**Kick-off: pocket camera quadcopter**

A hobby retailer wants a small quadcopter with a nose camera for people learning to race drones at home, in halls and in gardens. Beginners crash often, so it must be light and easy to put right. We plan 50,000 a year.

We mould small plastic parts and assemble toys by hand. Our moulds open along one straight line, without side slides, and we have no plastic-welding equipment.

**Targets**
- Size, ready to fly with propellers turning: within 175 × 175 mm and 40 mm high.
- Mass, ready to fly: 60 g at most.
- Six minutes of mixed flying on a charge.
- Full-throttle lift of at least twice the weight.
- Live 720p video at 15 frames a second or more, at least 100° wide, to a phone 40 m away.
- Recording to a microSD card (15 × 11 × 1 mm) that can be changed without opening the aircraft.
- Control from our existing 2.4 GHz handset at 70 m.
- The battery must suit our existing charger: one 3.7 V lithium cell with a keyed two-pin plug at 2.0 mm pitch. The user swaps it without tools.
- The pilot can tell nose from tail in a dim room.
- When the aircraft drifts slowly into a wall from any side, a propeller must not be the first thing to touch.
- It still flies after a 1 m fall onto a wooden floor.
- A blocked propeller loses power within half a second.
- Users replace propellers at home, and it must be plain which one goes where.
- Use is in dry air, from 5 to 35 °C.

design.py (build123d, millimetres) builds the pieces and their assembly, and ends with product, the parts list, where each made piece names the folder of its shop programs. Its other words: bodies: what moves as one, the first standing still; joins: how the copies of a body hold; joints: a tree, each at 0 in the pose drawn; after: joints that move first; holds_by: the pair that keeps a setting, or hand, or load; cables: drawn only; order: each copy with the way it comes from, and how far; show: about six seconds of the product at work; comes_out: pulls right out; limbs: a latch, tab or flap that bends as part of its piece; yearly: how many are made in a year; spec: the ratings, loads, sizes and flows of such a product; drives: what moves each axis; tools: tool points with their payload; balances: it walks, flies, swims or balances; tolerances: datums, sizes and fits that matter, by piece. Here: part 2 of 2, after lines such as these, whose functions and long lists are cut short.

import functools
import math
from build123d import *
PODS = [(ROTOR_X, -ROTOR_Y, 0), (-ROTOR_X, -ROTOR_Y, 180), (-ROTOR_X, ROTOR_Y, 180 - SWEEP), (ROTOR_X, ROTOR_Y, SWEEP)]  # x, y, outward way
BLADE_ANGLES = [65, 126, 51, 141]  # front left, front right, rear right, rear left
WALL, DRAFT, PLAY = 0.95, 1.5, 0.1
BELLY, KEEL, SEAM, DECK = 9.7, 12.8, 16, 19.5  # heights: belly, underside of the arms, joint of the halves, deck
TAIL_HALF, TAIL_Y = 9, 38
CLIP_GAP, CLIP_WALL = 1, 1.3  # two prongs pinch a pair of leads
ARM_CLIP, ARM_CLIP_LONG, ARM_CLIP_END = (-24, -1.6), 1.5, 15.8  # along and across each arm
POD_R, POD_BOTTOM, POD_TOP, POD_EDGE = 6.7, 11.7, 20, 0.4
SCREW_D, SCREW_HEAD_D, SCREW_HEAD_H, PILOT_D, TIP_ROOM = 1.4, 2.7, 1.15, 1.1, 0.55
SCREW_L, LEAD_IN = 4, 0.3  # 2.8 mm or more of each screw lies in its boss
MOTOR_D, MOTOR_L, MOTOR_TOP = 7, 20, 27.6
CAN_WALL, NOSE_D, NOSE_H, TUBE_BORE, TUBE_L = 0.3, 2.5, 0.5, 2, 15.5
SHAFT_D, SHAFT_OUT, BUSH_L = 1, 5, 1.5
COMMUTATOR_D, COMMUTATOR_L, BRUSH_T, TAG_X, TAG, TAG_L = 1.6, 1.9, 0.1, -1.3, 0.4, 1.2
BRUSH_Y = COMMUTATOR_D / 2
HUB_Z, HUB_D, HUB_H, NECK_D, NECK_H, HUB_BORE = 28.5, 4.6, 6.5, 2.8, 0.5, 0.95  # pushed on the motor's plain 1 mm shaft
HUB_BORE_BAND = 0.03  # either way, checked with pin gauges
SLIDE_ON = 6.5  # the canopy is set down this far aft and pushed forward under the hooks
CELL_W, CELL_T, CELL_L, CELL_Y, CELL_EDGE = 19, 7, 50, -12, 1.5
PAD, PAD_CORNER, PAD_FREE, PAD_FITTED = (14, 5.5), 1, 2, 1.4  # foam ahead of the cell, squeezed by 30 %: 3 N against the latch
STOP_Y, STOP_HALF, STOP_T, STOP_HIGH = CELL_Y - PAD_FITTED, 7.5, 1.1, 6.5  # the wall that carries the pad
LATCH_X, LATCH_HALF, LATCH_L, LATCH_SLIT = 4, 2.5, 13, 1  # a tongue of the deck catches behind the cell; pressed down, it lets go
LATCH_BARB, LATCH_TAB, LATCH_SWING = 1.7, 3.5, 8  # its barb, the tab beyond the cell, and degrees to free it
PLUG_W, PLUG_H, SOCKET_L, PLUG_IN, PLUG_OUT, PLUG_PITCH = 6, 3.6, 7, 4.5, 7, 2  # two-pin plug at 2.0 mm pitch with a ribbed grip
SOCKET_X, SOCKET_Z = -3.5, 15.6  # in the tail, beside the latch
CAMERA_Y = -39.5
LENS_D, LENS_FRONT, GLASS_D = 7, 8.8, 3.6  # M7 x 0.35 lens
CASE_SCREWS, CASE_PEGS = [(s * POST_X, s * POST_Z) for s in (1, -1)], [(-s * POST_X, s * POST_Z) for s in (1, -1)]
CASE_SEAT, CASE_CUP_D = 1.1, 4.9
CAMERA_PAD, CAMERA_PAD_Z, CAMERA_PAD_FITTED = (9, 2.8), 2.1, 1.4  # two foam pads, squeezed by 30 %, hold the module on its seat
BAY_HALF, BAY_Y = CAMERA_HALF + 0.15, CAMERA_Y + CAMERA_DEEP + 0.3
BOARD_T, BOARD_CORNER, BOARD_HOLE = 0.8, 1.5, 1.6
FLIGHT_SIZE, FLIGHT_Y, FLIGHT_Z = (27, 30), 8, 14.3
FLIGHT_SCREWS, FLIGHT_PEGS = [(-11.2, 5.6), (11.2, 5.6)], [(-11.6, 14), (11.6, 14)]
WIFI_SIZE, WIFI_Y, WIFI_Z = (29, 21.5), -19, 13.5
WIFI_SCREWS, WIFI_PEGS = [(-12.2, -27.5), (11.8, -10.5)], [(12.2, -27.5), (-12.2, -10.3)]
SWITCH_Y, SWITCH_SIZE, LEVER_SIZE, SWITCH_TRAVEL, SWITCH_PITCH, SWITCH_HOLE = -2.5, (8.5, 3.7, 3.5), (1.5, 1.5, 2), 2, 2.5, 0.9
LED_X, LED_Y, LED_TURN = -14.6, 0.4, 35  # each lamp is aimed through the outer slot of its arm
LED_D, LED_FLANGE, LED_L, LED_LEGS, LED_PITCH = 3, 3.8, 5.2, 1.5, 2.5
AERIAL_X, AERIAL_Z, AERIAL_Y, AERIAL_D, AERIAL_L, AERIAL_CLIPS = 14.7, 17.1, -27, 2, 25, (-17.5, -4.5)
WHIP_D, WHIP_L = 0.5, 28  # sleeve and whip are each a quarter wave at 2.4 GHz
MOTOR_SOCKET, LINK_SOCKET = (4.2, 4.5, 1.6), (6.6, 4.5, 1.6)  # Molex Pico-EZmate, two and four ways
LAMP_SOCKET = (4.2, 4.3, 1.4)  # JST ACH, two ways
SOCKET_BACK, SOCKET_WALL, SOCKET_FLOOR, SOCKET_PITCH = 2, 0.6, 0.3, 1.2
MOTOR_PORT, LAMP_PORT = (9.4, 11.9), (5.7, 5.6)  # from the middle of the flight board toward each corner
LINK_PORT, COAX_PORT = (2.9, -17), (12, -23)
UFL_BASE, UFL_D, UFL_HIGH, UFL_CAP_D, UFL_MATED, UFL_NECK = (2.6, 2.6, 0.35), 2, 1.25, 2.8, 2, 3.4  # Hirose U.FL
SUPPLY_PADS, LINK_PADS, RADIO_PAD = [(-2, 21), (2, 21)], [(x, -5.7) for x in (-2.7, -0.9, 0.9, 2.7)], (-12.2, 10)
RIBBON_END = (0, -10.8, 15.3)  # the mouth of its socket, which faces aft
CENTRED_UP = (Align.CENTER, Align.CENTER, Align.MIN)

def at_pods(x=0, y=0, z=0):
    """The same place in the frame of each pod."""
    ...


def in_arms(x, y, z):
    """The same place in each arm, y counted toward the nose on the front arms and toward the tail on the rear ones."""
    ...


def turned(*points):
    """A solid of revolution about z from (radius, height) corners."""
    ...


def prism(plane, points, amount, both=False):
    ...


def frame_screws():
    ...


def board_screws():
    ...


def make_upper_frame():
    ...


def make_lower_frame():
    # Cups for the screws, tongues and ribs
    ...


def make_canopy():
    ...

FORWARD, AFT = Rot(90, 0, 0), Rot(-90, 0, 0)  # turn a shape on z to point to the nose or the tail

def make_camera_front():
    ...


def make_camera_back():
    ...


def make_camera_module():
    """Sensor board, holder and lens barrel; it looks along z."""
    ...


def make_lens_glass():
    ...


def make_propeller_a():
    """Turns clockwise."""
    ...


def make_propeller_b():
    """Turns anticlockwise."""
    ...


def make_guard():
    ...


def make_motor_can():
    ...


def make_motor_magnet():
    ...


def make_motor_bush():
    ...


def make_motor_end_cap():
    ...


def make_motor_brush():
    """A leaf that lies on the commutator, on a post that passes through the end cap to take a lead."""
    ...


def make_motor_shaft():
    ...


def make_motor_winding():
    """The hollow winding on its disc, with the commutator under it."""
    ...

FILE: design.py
# ---------------------------------------------------------------- battery, boards, small bought parts
def make_battery():
    with BuildPart() as cell:
        Box(CELL_W, CELL_L, CELL_T, align=(Align.CENTER, Align.MIN, Align.MIN))
        fillet(cell.edges().filter_by(Axis.Y), CELL_EDGE)
        fillet(cell.faces().sort_by(Axis.Y)[0].edges() + cell.faces().sort_by(Axis.Y)[-1].edges(), 0.7)
    return cell.part


def foam_pad(size):
    """As cut, before it is squeezed."""
    with BuildPart() as pad:
        with BuildSketch():
            RectangleRounded(*size, PAD_CORNER)
        extrude(amount=PAD_FREE)
    return pad.part


def make_battery_pad():
    return foam_pad(PAD)


def make_camera_pad():
    return foam_pad(CAMERA_PAD)


def make_battery_socket():
    """From its mouth forward; its flange lies inside the tail's wall."""
    with BuildPart() as socket:
        Box(PLUG_W, SOCKET_L, PLUG_H, align=(Align.CENTER, Align.MAX, Align.CENTER))
        with Locations((0, -WALL - 0.15, 0)):
            Box(PLUG_W + 1.6, 0.8, PLUG_H - 1.6, align=(Align.CENTER, Align.MAX, Align.CENTER))
        add(plug_nose(0), mode=Mode.SUBTRACT)
    return socket.part


def plug_nose(grip):
    """Two bevelled corners key it."""
    w, h = PLUG_W / 2 - 0.6 + grip, PLUG_H / 2 - 0.6 + grip
    return prism(Plane.XZ, [(-w, -h), (w, -h), (w, h - 0.7), (w - 0.7, h), (0.7 - w, h), (-w, h - 0.7)], PLUG_IN)


def make_battery_plug():
    with BuildPart() as plug:
        Box(PLUG_W - 0.8, PLUG_OUT, PLUG_H - 0.6, align=(Align.CENTER, Align.MIN, Align.CENTER))
        chamfer(plug.edges().filter_by(Axis.Y), 0.4)
        with Locations((0, PLUG_OUT - 1.9, 0)):
            with GridLocations(0, 1.5, 1, 3):
                Box(PLUG_W, 0.7, PLUG_H)
        add(plug_nose(0.01))
    return plug.part


def bare_board(size, y, holes):
    with BuildPart() as board:
        with BuildSketch():
            RectangleRounded(*size, BOARD_CORNER)
            with Locations(*[(hx, hy - y) for hx, hy in holes]):
                Circle(BOARD_HOLE / 2, mode=Mode.SUBTRACT)
        extrude(amount=BOARD_T)
    return board.part


def make_flight_board():
    with BuildPart() as board:
        add(bare_board(FLIGHT_SIZE, FLIGHT_Y, FLIGHT_SCREWS + FLIGHT_PEGS))
        with Locations((0, SWITCH_Y - FLIGHT_Y, BOARD_T)):
            with GridLocations(SWITCH_PITCH, 0, 3, 1):
                Hole(SWITCH_HOLE / 2)
    return board.part


def make_wifi_board():
    return bare_board(WIFI_SIZE, WIFI_Y, WIFI_SCREWS + WIFI_PEGS)


def lead_plug(size, grip=0.01):
    """It drops into its socket; two ears near one end key it and take the pull of the leads, which leave toward +y."""
    wide, long, high = size
    with BuildPart() as plug:
        with BuildSketch(Plane.XY.offset(SOCKET_FLOOR)):
            with Locations((0, SOCKET_WALL - SOCKET_BACK)):
                Rectangle(wide - 2 * (SOCKET_WALL - grip), long - SOCKET_WALL, align=(Align.CENTER, Align.MIN))
            with Locations((0, 1)):
                Rectangle(wide - SOCKET_WALL + 2 * grip, 0.8)
        extrude(amount=high - SOCKET_FLOOR)
    return plug.part


def lead_socket(size):
    """It stands on its board at z = 0."""
    wide, long, high = size
    with BuildPart() as socket:
        with Locations((0, -SOCKET_BACK, 0)):
            Box(wide, long - 0.5, high, align=(Align.CENTER, Align.MIN, Align.MIN))
        add(lead_plug(size, 0), mode=Mode.SUBTRACT)
    return socket.part


def make_motor_socket():
    return lead_socket(MOTOR_SOCKET)


def make_motor_plug():
    return lead_plug(MOTOR_SOCKET)


def make_lamp_socket():
    return lead_socket(LAMP_SOCKET)


def make_lamp_plug():
    return lead_plug(LAMP_SOCKET)


def make_link_socket():
    return lead_socket(LINK_SOCKET)


def make_link_plug():
    return lead_plug(LINK_SOCKET)


def make_aerial_socket():
    with BuildPart() as socket:
        Box(*UFL_BASE, align=CENTRED_UP)
        Cylinder(UFL_D / 2, UFL_HIGH, align=CENTRED_UP)
        chamfer(socket.edges().sort_by(Axis.Z)[-1], 0.15)
    return socket.part


def make_aerial_plug():
    """A cap with a crimped neck, from which the coax leaves toward +y."""
    with BuildPart() as plug:
        with Locations((0, 0, UFL_BASE[2])):
            Cylinder(UFL_CAP_D / 2, UFL_MATED - UFL_BASE[2], align=CENTRED_UP)
        with Locations((0, 0, UFL_MATED)):
            Box(1.4, UFL_NECK, 1.2, align=(Align.CENTER, Align.MIN, Align.MAX))
        Cylinder(UFL_D / 2 - 0.01, UFL_HIGH, align=CENTRED_UP, mode=Mode.SUBTRACT)
    return plug.part


def make_switch_body():
    long, wide, high = SWITCH_SIZE
    with BuildPart() as body:
        Box(long - 0.4, wide - 0.4, high, align=CENTRED_UP)
        with Locations((0, 0, 0.8)):
            Box(long, wide, high - 0.8, align=CENTRED_UP)
        with Locations((0, 0, high)):
            Box(LEVER_SIZE[0] + SWITCH_TRAVEL + 0.04, LEVER_SIZE[1] + 0.2, 2, mode=Mode.SUBTRACT)
        with Locations((0, 0, -1.2)):
            with GridLocations(SWITCH_PITCH, 0, 3, 1):
                Box(0.6, 0.4, 4)
    return body.part


def make_switch_lever():
    long, wide, out = LEVER_SIZE
    with BuildPart() as lever:
        with Locations((-SWITCH_TRAVEL / 2, 0, SWITCH_SIZE[2] - 0.95)):
            Box(long, wide, out + 0.95, align=CENTRED_UP)
    return lever.part


def make_led():
    with BuildPart() as led:
        Cylinder(LED_D / 2, LED_L, align=CENTRED_UP)
        fillet(led.edges().sort_by(Axis.Z)[-1], LED_D / 2 - 0.1)
        Cylinder(LED_FLANGE / 2, 1, align=CENTRED_UP)
        with GridLocations(0, LED_PITCH, 1, 2):
            Box(0.5, 0.5, LED_LEGS, align=(Align.CENTER, Align.CENTER, Align.MAX))
    return led.part


def make_aerial():
    """The brass sleeve and, beyond it, the coax's bared core."""
    return turned((0, 0), (AERIAL_D / 2, 0), (AERIAL_D / 2, AERIAL_L), (WHIP_D / 2, AERIAL_L), (WHIP_D / 2, AERIAL_L + WHIP_L), (0, AERIAL_L + WHIP_L))


def tapping_screw(length):
    with BuildPart() as screw:
        add(turned((0, -length), (0.15, -length), (SCREW_D / 2, -length + 0.8 * SCREW_D), (SCREW_D / 2, 0), (SCREW_HEAD_D / 2, 0), (SCREW_HEAD_D / 2, 0.65), (0.95, SCREW_HEAD_H), (0, SCREW_HEAD_H)))
        with Locations((0, 0, SCREW_HEAD_H)):
            Box(1.5, 0.35, 1.4, mode=Mode.SUBTRACT)
            Box(0.35, 1.5, 1.4, mode=Mode.SUBTRACT)
    return screw.part


def under_board(x, y, z, way):
    """The place of a socket on the underside of a board; its leads leave aft (way = 1) or forward (-1)."""
    return Location((x, y, z), (0, 180, 0) if way > 0 else (180, 0, 0))


def corner_ports(port):
    """One at each corner of the flight board, in the order of the pods."""
    return [under_board(math.copysign(port[0], x), FLIGHT_Y + math.copysign(port[1], y), FLIGHT_Z, y) for x, y, way in PODS]


CAMERA_AT = Location((0, CAMERA_Y, SEAM))
TAG_R, TAG_ANGLE = math.hypot(TAG_X, BRUSH_Y + TAG / 2), math.degrees(math.atan2(BRUSH_Y + TAG / 2, TAG_X))
# The tags lie across the arm. A clockwise motor has its plus lead on the first brush, an anticlockwise one on the second
MOTORS_AT = [place * Rot(0, 0, 90 - TAG_ANGLE + 180 * (k % 2)) for k, place in enumerate(at_pods(z=MOTOR_TOP))]
PROPS_AT = [Location((x, y, HUB_Z), angle) for (x, y, way), angle in zip(PODS, BLADE_ANGLES)]
LEDS_AT = [place * Rot(0, 0, math.copysign(LED_TURN, x * y)) * Rot(0, 90, 0) for place, (x, y, way) in zip(in_arms(LED_X, LED_Y, SEAM), PODS)]
SWITCH_AT = Location((0, SWITCH_Y, FLIGHT_Z), (180, 0, 0))
MOTOR_PORTS_AT, LAMP_PORTS_AT = corner_ports(MOTOR_PORT), corner_ports(LAMP_PORT)
LINK_AT, COAX_AT = under_board(*LINK_PORT, WIFI_Z, 1), under_board(*COAX_PORT, WIFI_Z, -1)

if __name__ == "__main__":
    can, magnet, bush, cap, brush = make_motor_can(), make_motor_magnet(), make_motor_bush(), make_motor_end_cap(), make_motor_brush()
    shaft, winding, led = make_motor_shaft(), make_motor_winding(), make_led()
    screw = tapping_screw(SCREW_L)
    assembly = Compound(children=[
        Location((0, 0, 0)) * make_upper_frame(),  # Upper frame-1
        Location((0, 0, 0)) * make_lower_frame(),  # Lower frame-1
        Location((0, 0, 0)) * make_canopy(),  # Canopy-1
        CAMERA_AT * make_camera_front(),  # Camera front-1
        CAMERA_AT * make_camera_back(),  # Camera back-1
        CAMERA_AT * FORWARD * make_camera_module(),  # Camera module-1
        CAMERA_AT * FORWARD * make_lens_glass(),  # Lens glass-1
        *[CAMERA_AT * Location((0, CAMERA_PAD_FITTED, side * CAMERA_PAD_Z)) * FORWARD * make_camera_pad() for side in (1, -1)],  # Camera pad
        *[place * make_guard() for place in at_pods(z=POD_TOP)],  # Guard
        *[place * make_propeller_a() for place in PROPS_AT[0::2]],  # Propeller A
        *[place * make_propeller_b() for place in PROPS_AT[1::2]],  # Propeller B
        *[place * can for place in MOTORS_AT],  # Motor can
        *[place * magnet for place in MOTORS_AT],  # Motor magnet
        *[place * Location((0, 0, z)) * bush for place in MOTORS_AT for z in (NOSE_H - BUSH_L, -TUBE_L)],  # Motor bush
        *[place * cap for place in MOTORS_AT],  # Motor end cap
        *[place * Location((0, 0, -MOTOR_L), turn) * brush for place in MOTORS_AT for turn in (0, 180)],  # Motor brush
        *[place * shaft for place in MOTORS_AT],  # Motor shaft
        *[place * winding for place in MOTORS_AT],  # Motor winding
        Location((0, CELL_Y, DECK)) * make_battery(),  # Battery-1
        Location((0, STOP_Y, DECK + CELL_T / 2)) * AFT * make_battery_pad(),  # Battery pad-1
        Location((SOCKET_X, TAIL_Y, SOCKET_Z)) * make_battery_socket(),  # Battery socket-1
        Location((SOCKET_X, TAIL_Y, SOCKET_Z)) * make_battery_plug(),  # Battery plug-1
        Location((0, FLIGHT_Y, FLIGHT_Z)) * make_flight_board(),  # Flight board-1
        Location((0, WIFI_Y, WIFI_Z)) * make_wifi_board(),  # Wifi board-1
        LINK_AT * make_link_socket(),  # Link socket-1
        LINK_AT * make_link_plug(),  # Link plug-1
        *[place * make_motor_socket() for place in MOTOR_PORTS_AT],  # Motor socket
        *[place * make_motor_plug() for place in MOTOR_PORTS_AT],  # Motor plug
        *[place * make_lamp_socket() for place in LAMP_PORTS_AT],  # Lamp socket
        *[place * make_lamp_plug() for place in LAMP_PORTS_AT],  # Lamp plug
        COAX_AT * make_aerial_socket(),  # Aerial socket-1
        COAX_AT * make_aerial_plug(),  # Aerial plug-1
        SWITCH_AT * make_switch_body(),  # Switch body-1
        SWITCH_AT * make_switch_lever(),  # Switch lever-1
        *[place * led for place in LEDS_AT[:2]],  # White LED
        *[place * led for place in LEDS_AT[2:]],  # Red LED
        Location((AERIAL_X, AERIAL_Y, AERIAL_Z), (-90, 0, 0)) * make_aerial(),  # Wifi aerial-1
        *[Location(at, (180, 0, 0)) * screw for at in frame_screws() + board_screws()],  # Screw
        *[CAMERA_AT * Location((x, CASE_SEAT, z)) * AFT * screw for x, z in CASE_SCREWS],  # Screw
    ])


# ---------------------------------------------------------------- wiring
MOTOR_WIRE, LAMP_WIRE, RADIO_WIRE, SUPPLY_WIRE, COAX, RIBBON_T = 0.55, 0.5, 0.4, 1.2, 0.8, 0.3  # 30, 32, 34 and 24 AWG over their sleeves
LANE_Z = BELLY + WALL + 0.4  # the front leads run along the belly, under the Wi-Fi board
BEND = 3.4  # least radius, in diameters


def wire(d, finish, *corners):
    """A lead along straight runs; each corner is rounded with a radius of three diameters or more."""
    points = [Vector(p) for p in corners]
    ways = [(b - a).normalized() for a, b in zip(points, points[1:])]
    halves = [0, *[math.radians(u.get_angle(v)) / 2 for u, v in zip(ways, ways[1:])], 0]
    need = [BEND * d * math.tan(half) for half in halves]
    spare = [max((b - a).length - m - n, 0) for a, b, m, n in zip(points, points[1:], need, need[1:])]
    marks = []
    for k in range(1, len(ways)):
        back, (u, v) = need[k] + min(0.3 * spare[k - 1], 0.3 * spare[k], 2), ways[k - 1:k + 1]
        crown = [(points[k] + (v - u).normalized() * back * math.tan(halves[k] / 2), (u + v).normalized())] if halves[k] > 0.5 else []
        marks += [(points[k] - u * back, u), *crown, (points[k] + v * back, v)]
    through = [(points[0], ways[0])]
    for p, way in marks:
        if min((p - through[-1][0]).length, (p - points[-1]).length) > 0.3:  # bends that meet share a point
            through.append((p, way))
    through.append((points[-1], ways[-1]))
    return {"d": d, "finish": finish, "through": [["airframe", [round(v, 2) for v in p], [round(v, 3) for v in way]] for p, way in through]}


def at_plug(place, size, pitches, out=0):
    """Where a lead leaves a plug, so many pitches from its middle, or a point further out."""
    return (place * Pos(pitches * SOCKET_PITCH, size[1] - SOCKET_BACK + out, (size[2] + SOCKET_FLOOR) / 2)).position


def arm_wires(k):
    """The two leads of a motor and the two of a lamp, through the clips of their arm to their plugs under the flight board."""
    x, y, _ = PODS[k]
    in_arm = lambda *p: in_arms(*p)[k].position
    on_side = lambda points: [(math.copysign(a, x), b, c) for a, b, c in points]
    low, duct, (clip, lane), wires = MOTOR_TOP - MOTOR_L - TAG_L + 0.25, -MOTOR_D / 2 - 0.6, ARM_CLIP, []
    for s in (1, -1):  # the inboard lead of a pair, and the outboard one
        plus, q = s * x * y > 0, s * CLIP_GAP / 4
        pin = 0.5 if plus else -0.5
        inboard = ([(12.6 - q, -37 - q, 16), (9.5 - q, -33.6, 14.2), (9.5 - q, -28, LANE_Z), (9.5 - q, -12, LANE_Z)] if y < 0
                   else [(13.6, 26.4 + 1.4 * q, 14.6)])
        colour = (("blue", "red"), ("black", "white"))[k % 2][plus]  # clockwise, anticlockwise
        wires.append(wire(MOTOR_WIRE, colour + " plastic", in_arm(0, s * TAG_R, low), in_arm(-1.8, 2.6 * q, low), in_arm(duct, q, low), in_arm(duct, q, SEAM + 0.6),
                          in_arm(-7.2, q, SEAM + 0.6), in_arm(-11, -2.6 + q, SEAM + 0.2), in_arm(-18, -2.6 + q, SEAM - 0.4), in_arm(clip + 2, lane + q, SEAM + 0.7), in_arm(clip - 2, lane + q, SEAM + 0.7),
                          *on_side(inboard), *[at_plug(MOTOR_PORTS_AT[k], MOTOR_SOCKET, pin, out) for out in (1.8, 0)]))
        on_leg = lambda back: (LEDS_AT[k] * Pos(0, math.copysign(LED_PITCH / 2, x * y) * s, -back)).position
        inboard = ([(12 - q, -37.8 - q, 16.7), (8.9 - q, -33.6, 15), (8.9 - q, -30.2, 13), (7.7 - q, -27.6, LANE_Z), (7.7 - q, -12, LANE_Z), (LAMP_PORT[0] - 2 * q, -7.5, 13.4)] if y < 0
                   else [(13, 27 + q, 15.2), (LAMP_PORT[0] - 2 * q, 24.8 + q, 13.4)])
        wires.append(wire(LAMP_WIRE, ("black", "yellow")[plus] + " plastic", on_leg(LED_LEGS), on_leg(LED_LEGS + 0.9), in_arm(clip + 2.6, lane + q, SEAM + 1.25), in_arm(clip - 2, lane + q, SEAM + 1.25),
                          *on_side(inboard), *[at_plug(LAMP_PORTS_AT[k], LAMP_SOCKET, pin, out) for out in (1.8, 0)]))
    return wires


def body_wires():
    top, cell_end, cell_z, loop = FLIGHT_Z + BOARD_T, CELL_Y + CELL_L, DECK + CELL_T - 2, TAIL_Y + PLUG_OUT + 4.5
    wires = []
    for (px, py), s, colour in zip(SUPPLY_PADS, (-1, 1), ("red", "black")):
        pin, tab = SOCKET_X + s * PLUG_PITCH / 2, SOCKET_X + 2 * s
        wires.append(wire(SUPPLY_WIRE, colour + " silicone", (tab, cell_end, cell_z), (tab, loop, cell_z), (pin, loop, SOCKET_Z), (pin, TAIL_Y + PLUG_OUT, SOCKET_Z)))
        wires[-1]["through"][0][0] = "battery"
        wires.append(wire(SUPPLY_WIRE, colour + " silicone", (pin, TAIL_Y - SOCKET_L, SOCKET_Z), (pin, TAIL_Y - SOCKET_L - 2.2, SOCKET_Z), (px - 1, py + 2.8, top + 1.5), (px, py, top + 0.3)))
    for n, ((px, py), colour) in enumerate(zip(LINK_PADS, ("red", "black", "yellow", "white"))):
        wires.append(wire(MOTOR_WIRE, colour + " plastic", *[at_plug(LINK_AT, LINK_SOCKET, 1.5 - n, out) for out in (0, 1.5)], (px, py, FLIGHT_Z - 2.6), (px, py, FLIGHT_Z)))
    over, fold, (cx, cy), coax_z = DECK - WALL - 0.8, RIBBON_END[1] + 3.2, COAX_PORT, WIFI_Z - UFL_MATED + 0.6
    board_front = WIFI_Y - WIFI_SIZE[1] / 2
    return wires + [
        wire(RIBBON_T, "amber plastic", (0, CAMERA_Y, SEAM), (0, BAY_Y + WALL, SEAM), (0, BAY_Y + 5, over), (0, fold, over), (0, fold, RIBBON_END[2]), RIBBON_END),  # 40 mm long, with the end that lies in the socket
        wire(COAX, "grey plastic", (cx, cy - UFL_NECK, coax_z), (cx, board_front - 2, coax_z), (AERIAL_X, board_front - 2, AERIAL_Z), (AERIAL_X, AERIAL_Y, AERIAL_Z)),
        wire(RADIO_WIRE, "black plastic", (*RADIO_PAD, top), (*RADIO_PAD, AERIAL_Z), (-AERIAL_X, RADIO_PAD[1] - 2.5, AERIAL_Z), (-AERIAL_X, -18, AERIAL_Z))]  # the radio's quarter-wave aerial


BLACK, RED = "#26262a plastic", "#a8121c plastic"
MOTOR = ("720 coreless brushed motor with solder tags, 3.7 V, 48000 rpm unloaded, 0.55 ohm, 1 mm shaft; "
         "two clockwise (red plus, blue minus) and two anticlockwise (white plus, black minus)")
CAMERA = "camera module 1 MP with JPEG encoder, 720p at 20 frames a second, 120 degree M7 lens, 3.3 V 100 mA, 16-way ribbon 40 mm long"
SWITCH = "slide switch SPDT SS12D00G2, 0.5 A, 8.5 x 3.7, 2 mm travel, lever 2"
ROTORS = ["front left", "front right", "rear right", "rear left"]
PROPELLERS = ["Propeller A-1", "Propeller B-1", "Propeller A-2", "Propeller B-2"]
LAMPS = ["White LED-1", "White LED-2", "Red LED-1", "Red LED-2"]
CORNER_SOCKETS = [f"{kind} socket-{n + 1}" for kind in ("Motor", "Lamp") for n in range(len(PODS))]
PLUGS = [socket.replace("socket", "plug") for socket in CORNER_SOCKETS] + ["Link plug-1", "Aerial plug-1"]
FROM_BELOW, FROM_ABOVE, FROM_AFT = ({"from": way, "travel": far} for way, far in (([0, 0, -1], 35), ([0, 0, 1], 20), ([0, 1, 0], 60)))


def copies(name, count):
    return [f"{name}-{n + 1}" for n in range(count)]


def motor_parts(n):
    return [f"Motor {part}-{n}" for part in ("can", "magnet", "end cap", "shaft", "winding")] + [f"Motor {part}-{2 * n - k}" for part in ("bush", "brush") for k in (1, 0)]


def spin(*turns):
    return {rotor: 360 * n for rotor, n in zip(ROTORS, turns)}


product = {
    "name": "Pocket camera quadcopter",
    "yearly": 50000,
    "pieces": {
        "Upper frame": {"folder": "upper_frame", "material": "ABS", "finish": BLACK},
        "Lower frame": {"folder": "lower_frame", "material": "ABS", "finish": BLACK},
        "Canopy": {"folder": "canopy", "material": "ABS", "finish": RED},
        "Camera front": {"folder": "camera_front", "material": "ABS", "finish": "#303034 plastic"},
        "Camera back": {"folder": "camera_back", "material": "ABS", "finish": "#303034 plastic"},
        "Guard": {"folder": "guard", "material": "PP", "finish": BLACK},
        "Propeller A": {"folder": "propeller_a", "material": "PP", "finish": BLACK},
        "Propeller B": {"folder": "propeller_b", "material": "PP", "finish": BLACK},
        "Battery pad": {"folder": "battery_pad", "material": "foam", "finish": "black foam"},
        "Camera pad": {"folder": "camera_pad", "material": "foam", "finish": "black foam"},
        "Flight board": {"folder": "flight_board", "material": "FR4", "finish": "green"},
        "Wifi board": {"folder": "wifi_board", "material": "FR4", "finish": "green"},
        "Motor can": {"bought": MOTOR, "material": "steel, nickel plated", "finish": "nickel", "grams": 1.2},
        "Motor magnet": {"bought": MOTOR, "material": "neodymium magnet", "finish": "dark grey", "grams": 1.4},
        "Motor bush": {"bought": MOTOR, "material": "sintered bronze", "finish": "bronze", "grams": 0.02},
        "Motor end cap": {"bought": MOTOR, "material": "PA6", "finish": "white plastic", "grams": 0.04},
        "Motor brush": {"bought": MOTOR, "material": "phosphor bronze", "finish": "brass", "grams": 0.005},
        "Motor shaft": {"bought": MOTOR, "material": "stainless steel", "finish": "steel", "grams": 0.15},
        "Motor winding": {"bought": MOTOR, "material": "copper", "finish": "copper", "grams": 0.55},
        "Camera module": {"bought": CAMERA, "material": "plastic", "finish": "black plastic", "grams": 0.7},
        "Lens glass": {"bought": CAMERA, "material": "glass", "finish": "#2a2036 plastic", "grams": 0.03},
        "Battery": {"bought": "lithium polymer pouch cell 701950, 3.7 V, 450 mAh, 25C, with protection board (15 A cut-off) and thermistor on it", "material": "foil pouch, lithium polymer", "finish": "silver foil", "grams": 12.2},
        "Battery plug": {"bought": "keyed two-pin plug, 2.0 mm pitch, 9 A and 15 A in bursts, on the cell's lead", "material": "PA6", "finish": "white plastic", "grams": 0.2},
        "Battery socket": {"bought": "keyed two-pin socket, 2.0 mm pitch, 9 A and 15 A in bursts, flanged", "material": "PA6", "finish": "white plastic", "grams": 0.2},
        "Link socket": {"bought": "Molex Pico-EZmate socket 78171-0004, 4 ways, 1.5 A", "material": "LCP plastic", "finish": "white plastic", "grams": 0.05},
        "Link plug": {"bought": "Molex Pico-EZmate keyed plug 78172-0004, 4 ways, 1.5 A", "material": "LCP plastic", "finish": "black plastic", "grams": 0.04},
        "Motor socket": {"bought": "Molex Pico-EZmate socket 78171-0002, 2 ways, 3 A", "material": "LCP plastic", "finish": "white plastic", "grams": 0.03},
        "Motor plug": {"bought": "Molex Pico-EZmate keyed plug 78172-0002, 2 ways, 3 A", "material": "LCP plastic", "finish": "black plastic", "grams": 0.025},
        "Lamp socket": {"bought": "JST ACH socket BM02B-ACHSS, 2 ways, 1 A", "material": "LCP plastic", "finish": "white plastic", "grams": 0.025},
        "Lamp plug": {"bought": "JST ACH keyed plug ACHR-02V-S, 2 ways, 1 A", "material": "PBT plastic", "finish": "white plastic", "grams": 0.02},
        "Aerial socket": {"bought": "U.FL coaxial socket U.FL-R-SMT-1", "material": "phosphor bronze", "finish": "gold", "grams": 0.016},
        "Aerial plug": {"bought": "U.FL coaxial plug for 0.8 mm coax", "material": "phosphor bronze", "finish": "gold", "grams": 0.035},
        "Switch body": {"bought": SWITCH, "material": "zinc steel", "finish": "zinc steel", "grams": 0.24},
        "Switch lever": {"bought": SWITCH, "material": "pom", "finish": "black plastic", "grams": 0.04},
        "White LED": {"bought": "3 mm LED, white, 20 mA, legs cropped", "material": "epoxy", "finish": "clear", "grams": 0.08},
        "Red LED": {"bought": "3 mm LED, red, 20 mA, legs cropped", "material": "epoxy", "finish": "red plastic", "grams": 0.08},
        "Wifi aerial": {"bought": "2.4 GHz sleeve dipole aerial on 0.8 mm coax", "material": "brass", "finish": "brass", "grams": 0.25},
        "Screw": {"bought": "TAPPING 1.4x4"},
    },
    "tolerances": {name: {"features": [{"at": [0, 0, HUB_H / 2], "size": [-HUB_BORE_BAND, HUB_BORE_BAND]}]} for name in ("Propeller A", "Propeller B")},
    "bodies": {
        "airframe": ["Upper frame-1"],
        **{f"{rotor} rotor": [f"Motor shaft-{n}", f"Motor winding-{n}", prop] for n, (rotor, prop) in enumerate(zip(ROTORS, PROPELLERS), 1)},
        "switch lever": ["Switch lever-1"],
        "battery": ["Battery-1"],
    },
    "joins": [
        *[[can, "Upper frame-1", "press"] for can in copies("Motor can", 4)],
        *[[guard, "Upper frame-1", "snap"] for guard in copies("Guard", 4)],
        *[[prop, shaft, "press"] for prop, shaft in zip(PROPELLERS, copies("Motor shaft", 4))],
        *[[lamp, "Upper frame-1", "glue"] for lamp in LAMPS],
        ["Canopy-1", "Upper frame-1", "snap"],
        ["Battery pad-1", "Upper frame-1", "glue"],  # the pads are self-adhesive
        *[[pad, "Camera back-1", "glue"] for pad in copies("Camera pad", 2)],
        ["Wifi aerial-1", "Upper frame-1", "glue"],
        ["Switch body-1", "Flight board-1", "solder"],
        ["Link socket-1", "Wifi board-1", "solder"],
        ["Aerial socket-1", "Wifi board-1", "solder"],
        *[[socket, "Flight board-1", "solder"] for socket in CORNER_SOCKETS],
        *[[plug, plug.replace("plug", "socket"), "press"] for plug in PLUGS],
        ["Battery plug-1", "Battery socket-1", "press"],
    ],
    "joints": [
        # Front left and rear right turn clockwise seen from above, the other two anticlockwise
        *[{"name": rotor, "type": "hinge", "on": "airframe", "moves": f"{rotor} rotor", "at": [x, y, MOTOR_TOP], "axis": [0, 0, 1 if k % 2 else -1]}
          for k, (rotor, (x, y, way)) in enumerate(zip(ROTORS, PODS))],
        {"name": "power", "type": "slide", "on": "airframe", "moves": "switch lever", "at": [0, SWITCH_Y, FLIGHT_Z - SWITCH_SIZE[2]], "axis": [1, 0, 0],
         "range": [0, SWITCH_TRAVEL], "holds_by": ["Switch lever-1", "Switch body-1"]},
        # The cell is unplugged, the latch pressed down, and the cell drawn out at the tail
        {"name": "battery change", "type": "slide", "on": "airframe", "moves": "battery", "at": [0, CELL_Y, DECK], "axis": [0, 1, 0],
         "range": [0, CELL_L], "comes_out": True, "after": {"battery latch": LATCH_SWING}, "holds_by": ["Upper frame-1", "Battery-1"]},
    ],

    "limbs": [{"name": "battery latch", "of": "Upper frame-1", "at": [LATCH_X, CELL_Y + CELL_L - LATCH_L, DECK - WALL / 2], "axis": [-1, 0, 0], "range": [0, LATCH_SWING],
               "box": [[LATCH_X - LATCH_HALF - LATCH_SLIT / 2, CELL_Y + CELL_L - LATCH_L, DECK - WALL - PLAY],
                       [LATCH_X + LATCH_HALF + LATCH_SLIT / 2, CELL_Y + CELL_L + LATCH_TAB + PLAY, DECK + LATCH_BARB + PLAY]]}],
    # Direct drive, 0.74 mN m an ampere. The speed is the motor's at its rated torque, 37,500 rpm; the propeller holds it lower:
    # it hovers at 17,000 rpm, 0.7 mN m and 1 A, and on a full cell reaches 28,000 rpm, 1.9 mN m, 2.6 A and 0.35 N
    "drives": [{"joint": rotor, "by": [f"Motor can-{n}", f"Motor shaft-{n}"], "rated": 0.001, "peak": 0.002, "speed": 225000, "brake": False} for n, rotor in enumerate(ROTORS, 1)],
    "tools": [{"on": "Camera module-1", "at": [0, CAMERA_Y - LENS_FRONT, SEAM], "payload_kg": 0}],
    "balances": True,
    # Rails and what they feed:
    #   VBAT   cell, 3.7 V, 4.5 A at most in hover and 11 A in a burst at full throttle, which is the cell's 25C; plug, socket and 24 AWG pair to J1 of the flight board
    #          four motors, 1 A each in hover and 2.6 A at full throttle: Q1 to Q4 (5 A) with flyback diodes D1 to D4, 30 AWG pairs from the plugs on J4 to J7
    #          a blocked motor would draw 6 A: the controller reads a 15 milliohm shunt under each switch (R16 to R19), shortens the pulses at 4 A (60 mV), and after 0.2 s of that stops all four
    #   VSW    VBAT through Q6, 0.8 A at most; the slide switch works only its gate. With it off, the motors' gates are pulled low and the rotors stop
    #          two white and two red lamps, 10 mA each: Q5, 32 AWG pairs from the plugs on J8 to J11
    #          Wi-Fi board, 0.45 A, and 0.7 A on an empty cell, and its serial line: four-wire link from J2
    #   +3V0   flight board's regulator, 40 mA: controller, inertial sensor, barometer and radio with its wire aerial on J3
    #   +3V3   Wi-Fi board's regulator, 0.35 A, behind a step-up converter that holds 4 V from 2.4 V up: Wi-Fi chip with its sleeve aerial, memory card, and the camera through its ribbon
    # There are no brakes or encoders.
    # The controller's firmware also cuts the motors on lost signal and at 3.0 V, and after a burst brings the total down to the battery plug's 9 A
    "cables": [lead for k in range(len(PODS)) for lead in arm_wires(k)] + body_wires(),
    "order": [
        {"put": ["Upper frame-1"]},
        *[{"put": motor_parts(n), **FROM_BELOW} for n in range(1, 5)],
        {"put": ["Wifi aerial-1", *LAMPS], **FROM_BELOW},  # the lamps' and then the motors' leads are pressed into their clips
        {"group": "flight", "steps": [{"put": ["Flight board-1"]}, {"put": CORNER_SOCKETS, **FROM_BELOW}, {"put": ["Switch body-1", "Switch lever-1"], **FROM_BELOW}]},
        {"put": ["@flight", "Battery socket-1"], **FROM_BELOW},  # the socket's leads, the link and the radio's aerial are soldered to the loose board
        {"put": copies("Screw", 10)[8:], **FROM_BELOW},
        {"group": "camera back", "steps": [{"put": ["Camera back-1"]}, {"put": copies("Camera pad", 2), "from": [0, -1, 0], "travel": 10}]},
        {"group": "camera", "steps": [{"put": ["Camera front-1"]}, {"put": ["Camera module-1", "Lens glass-1"], **FROM_AFT}, {"put": ["@camera back"], **FROM_AFT},
                                      {"put": copies("Screw", 14)[12:], **FROM_AFT}]},
        {"put": ["@camera"], **FROM_BELOW},
        {"group": "wifi", "steps": [{"put": ["Wifi board-1"]}, {"put": ["Link socket-1", "Aerial socket-1"], **FROM_BELOW}]},
        {"put": ["@wifi"], "from": [0, 0, -1], "travel": 20},  # held clear of the frame while the ribbon is latched in; the ribbon then folds over it
        {"put": copies("Screw", 12)[10:], **FROM_BELOW},
        {"put": PLUGS, "from": [0, 0, -1], "travel": 5},
        {"put": ["Lower frame-1"], **FROM_BELOW},
        {"put": copies("Screw", 8), **FROM_BELOW},
        {"put": ["Battery pad-1"], "path": [[0, 3, 0], [0, 0, 20]]},
        {"put": ["Canopy-1"], "path": [[0, SLIDE_ON, 0], [0, 0, 20]]},
        {"put": copies("Guard", 4), **FROM_ABOVE},
        {"put": PROPELLERS, **FROM_ABOVE},
        {"put": ["Battery-1"], **FROM_AFT},
        {"put": ["Battery plug-1"], **FROM_AFT},
    ],
    "show": [
        {"move": {"power": SWITCH_TRAVEL}, "seconds": 0.4},
        {"light": True, "seconds": 0.4},
        {"move": spin(3, 3, 3, 3), "seconds": 1.6, "steady": True},
        {"move": spin(5, 5, 7, 7), "seconds": 1.2, "steady": True},
        {"move": spin(9, 7, 9, 11), "seconds": 1.2, "steady": True},
        {"move": spin(13, 9, 13, 13), "seconds": 1.2, "steady": True},
    ],
    "spec": {"grams": 53, "volts": 3.7, "watts": 16.5, "run_hours": 0.1,  # the watts are the mean of a flight
             "loads": [{"on": prop, "newtons": 0.35, "way": [0, 0, 1], "at": [x, y, HUB_Z + HUB_H]} for prop, (x, y, way) in zip(PROPELLERS, PODS)]},  # full thrust
}
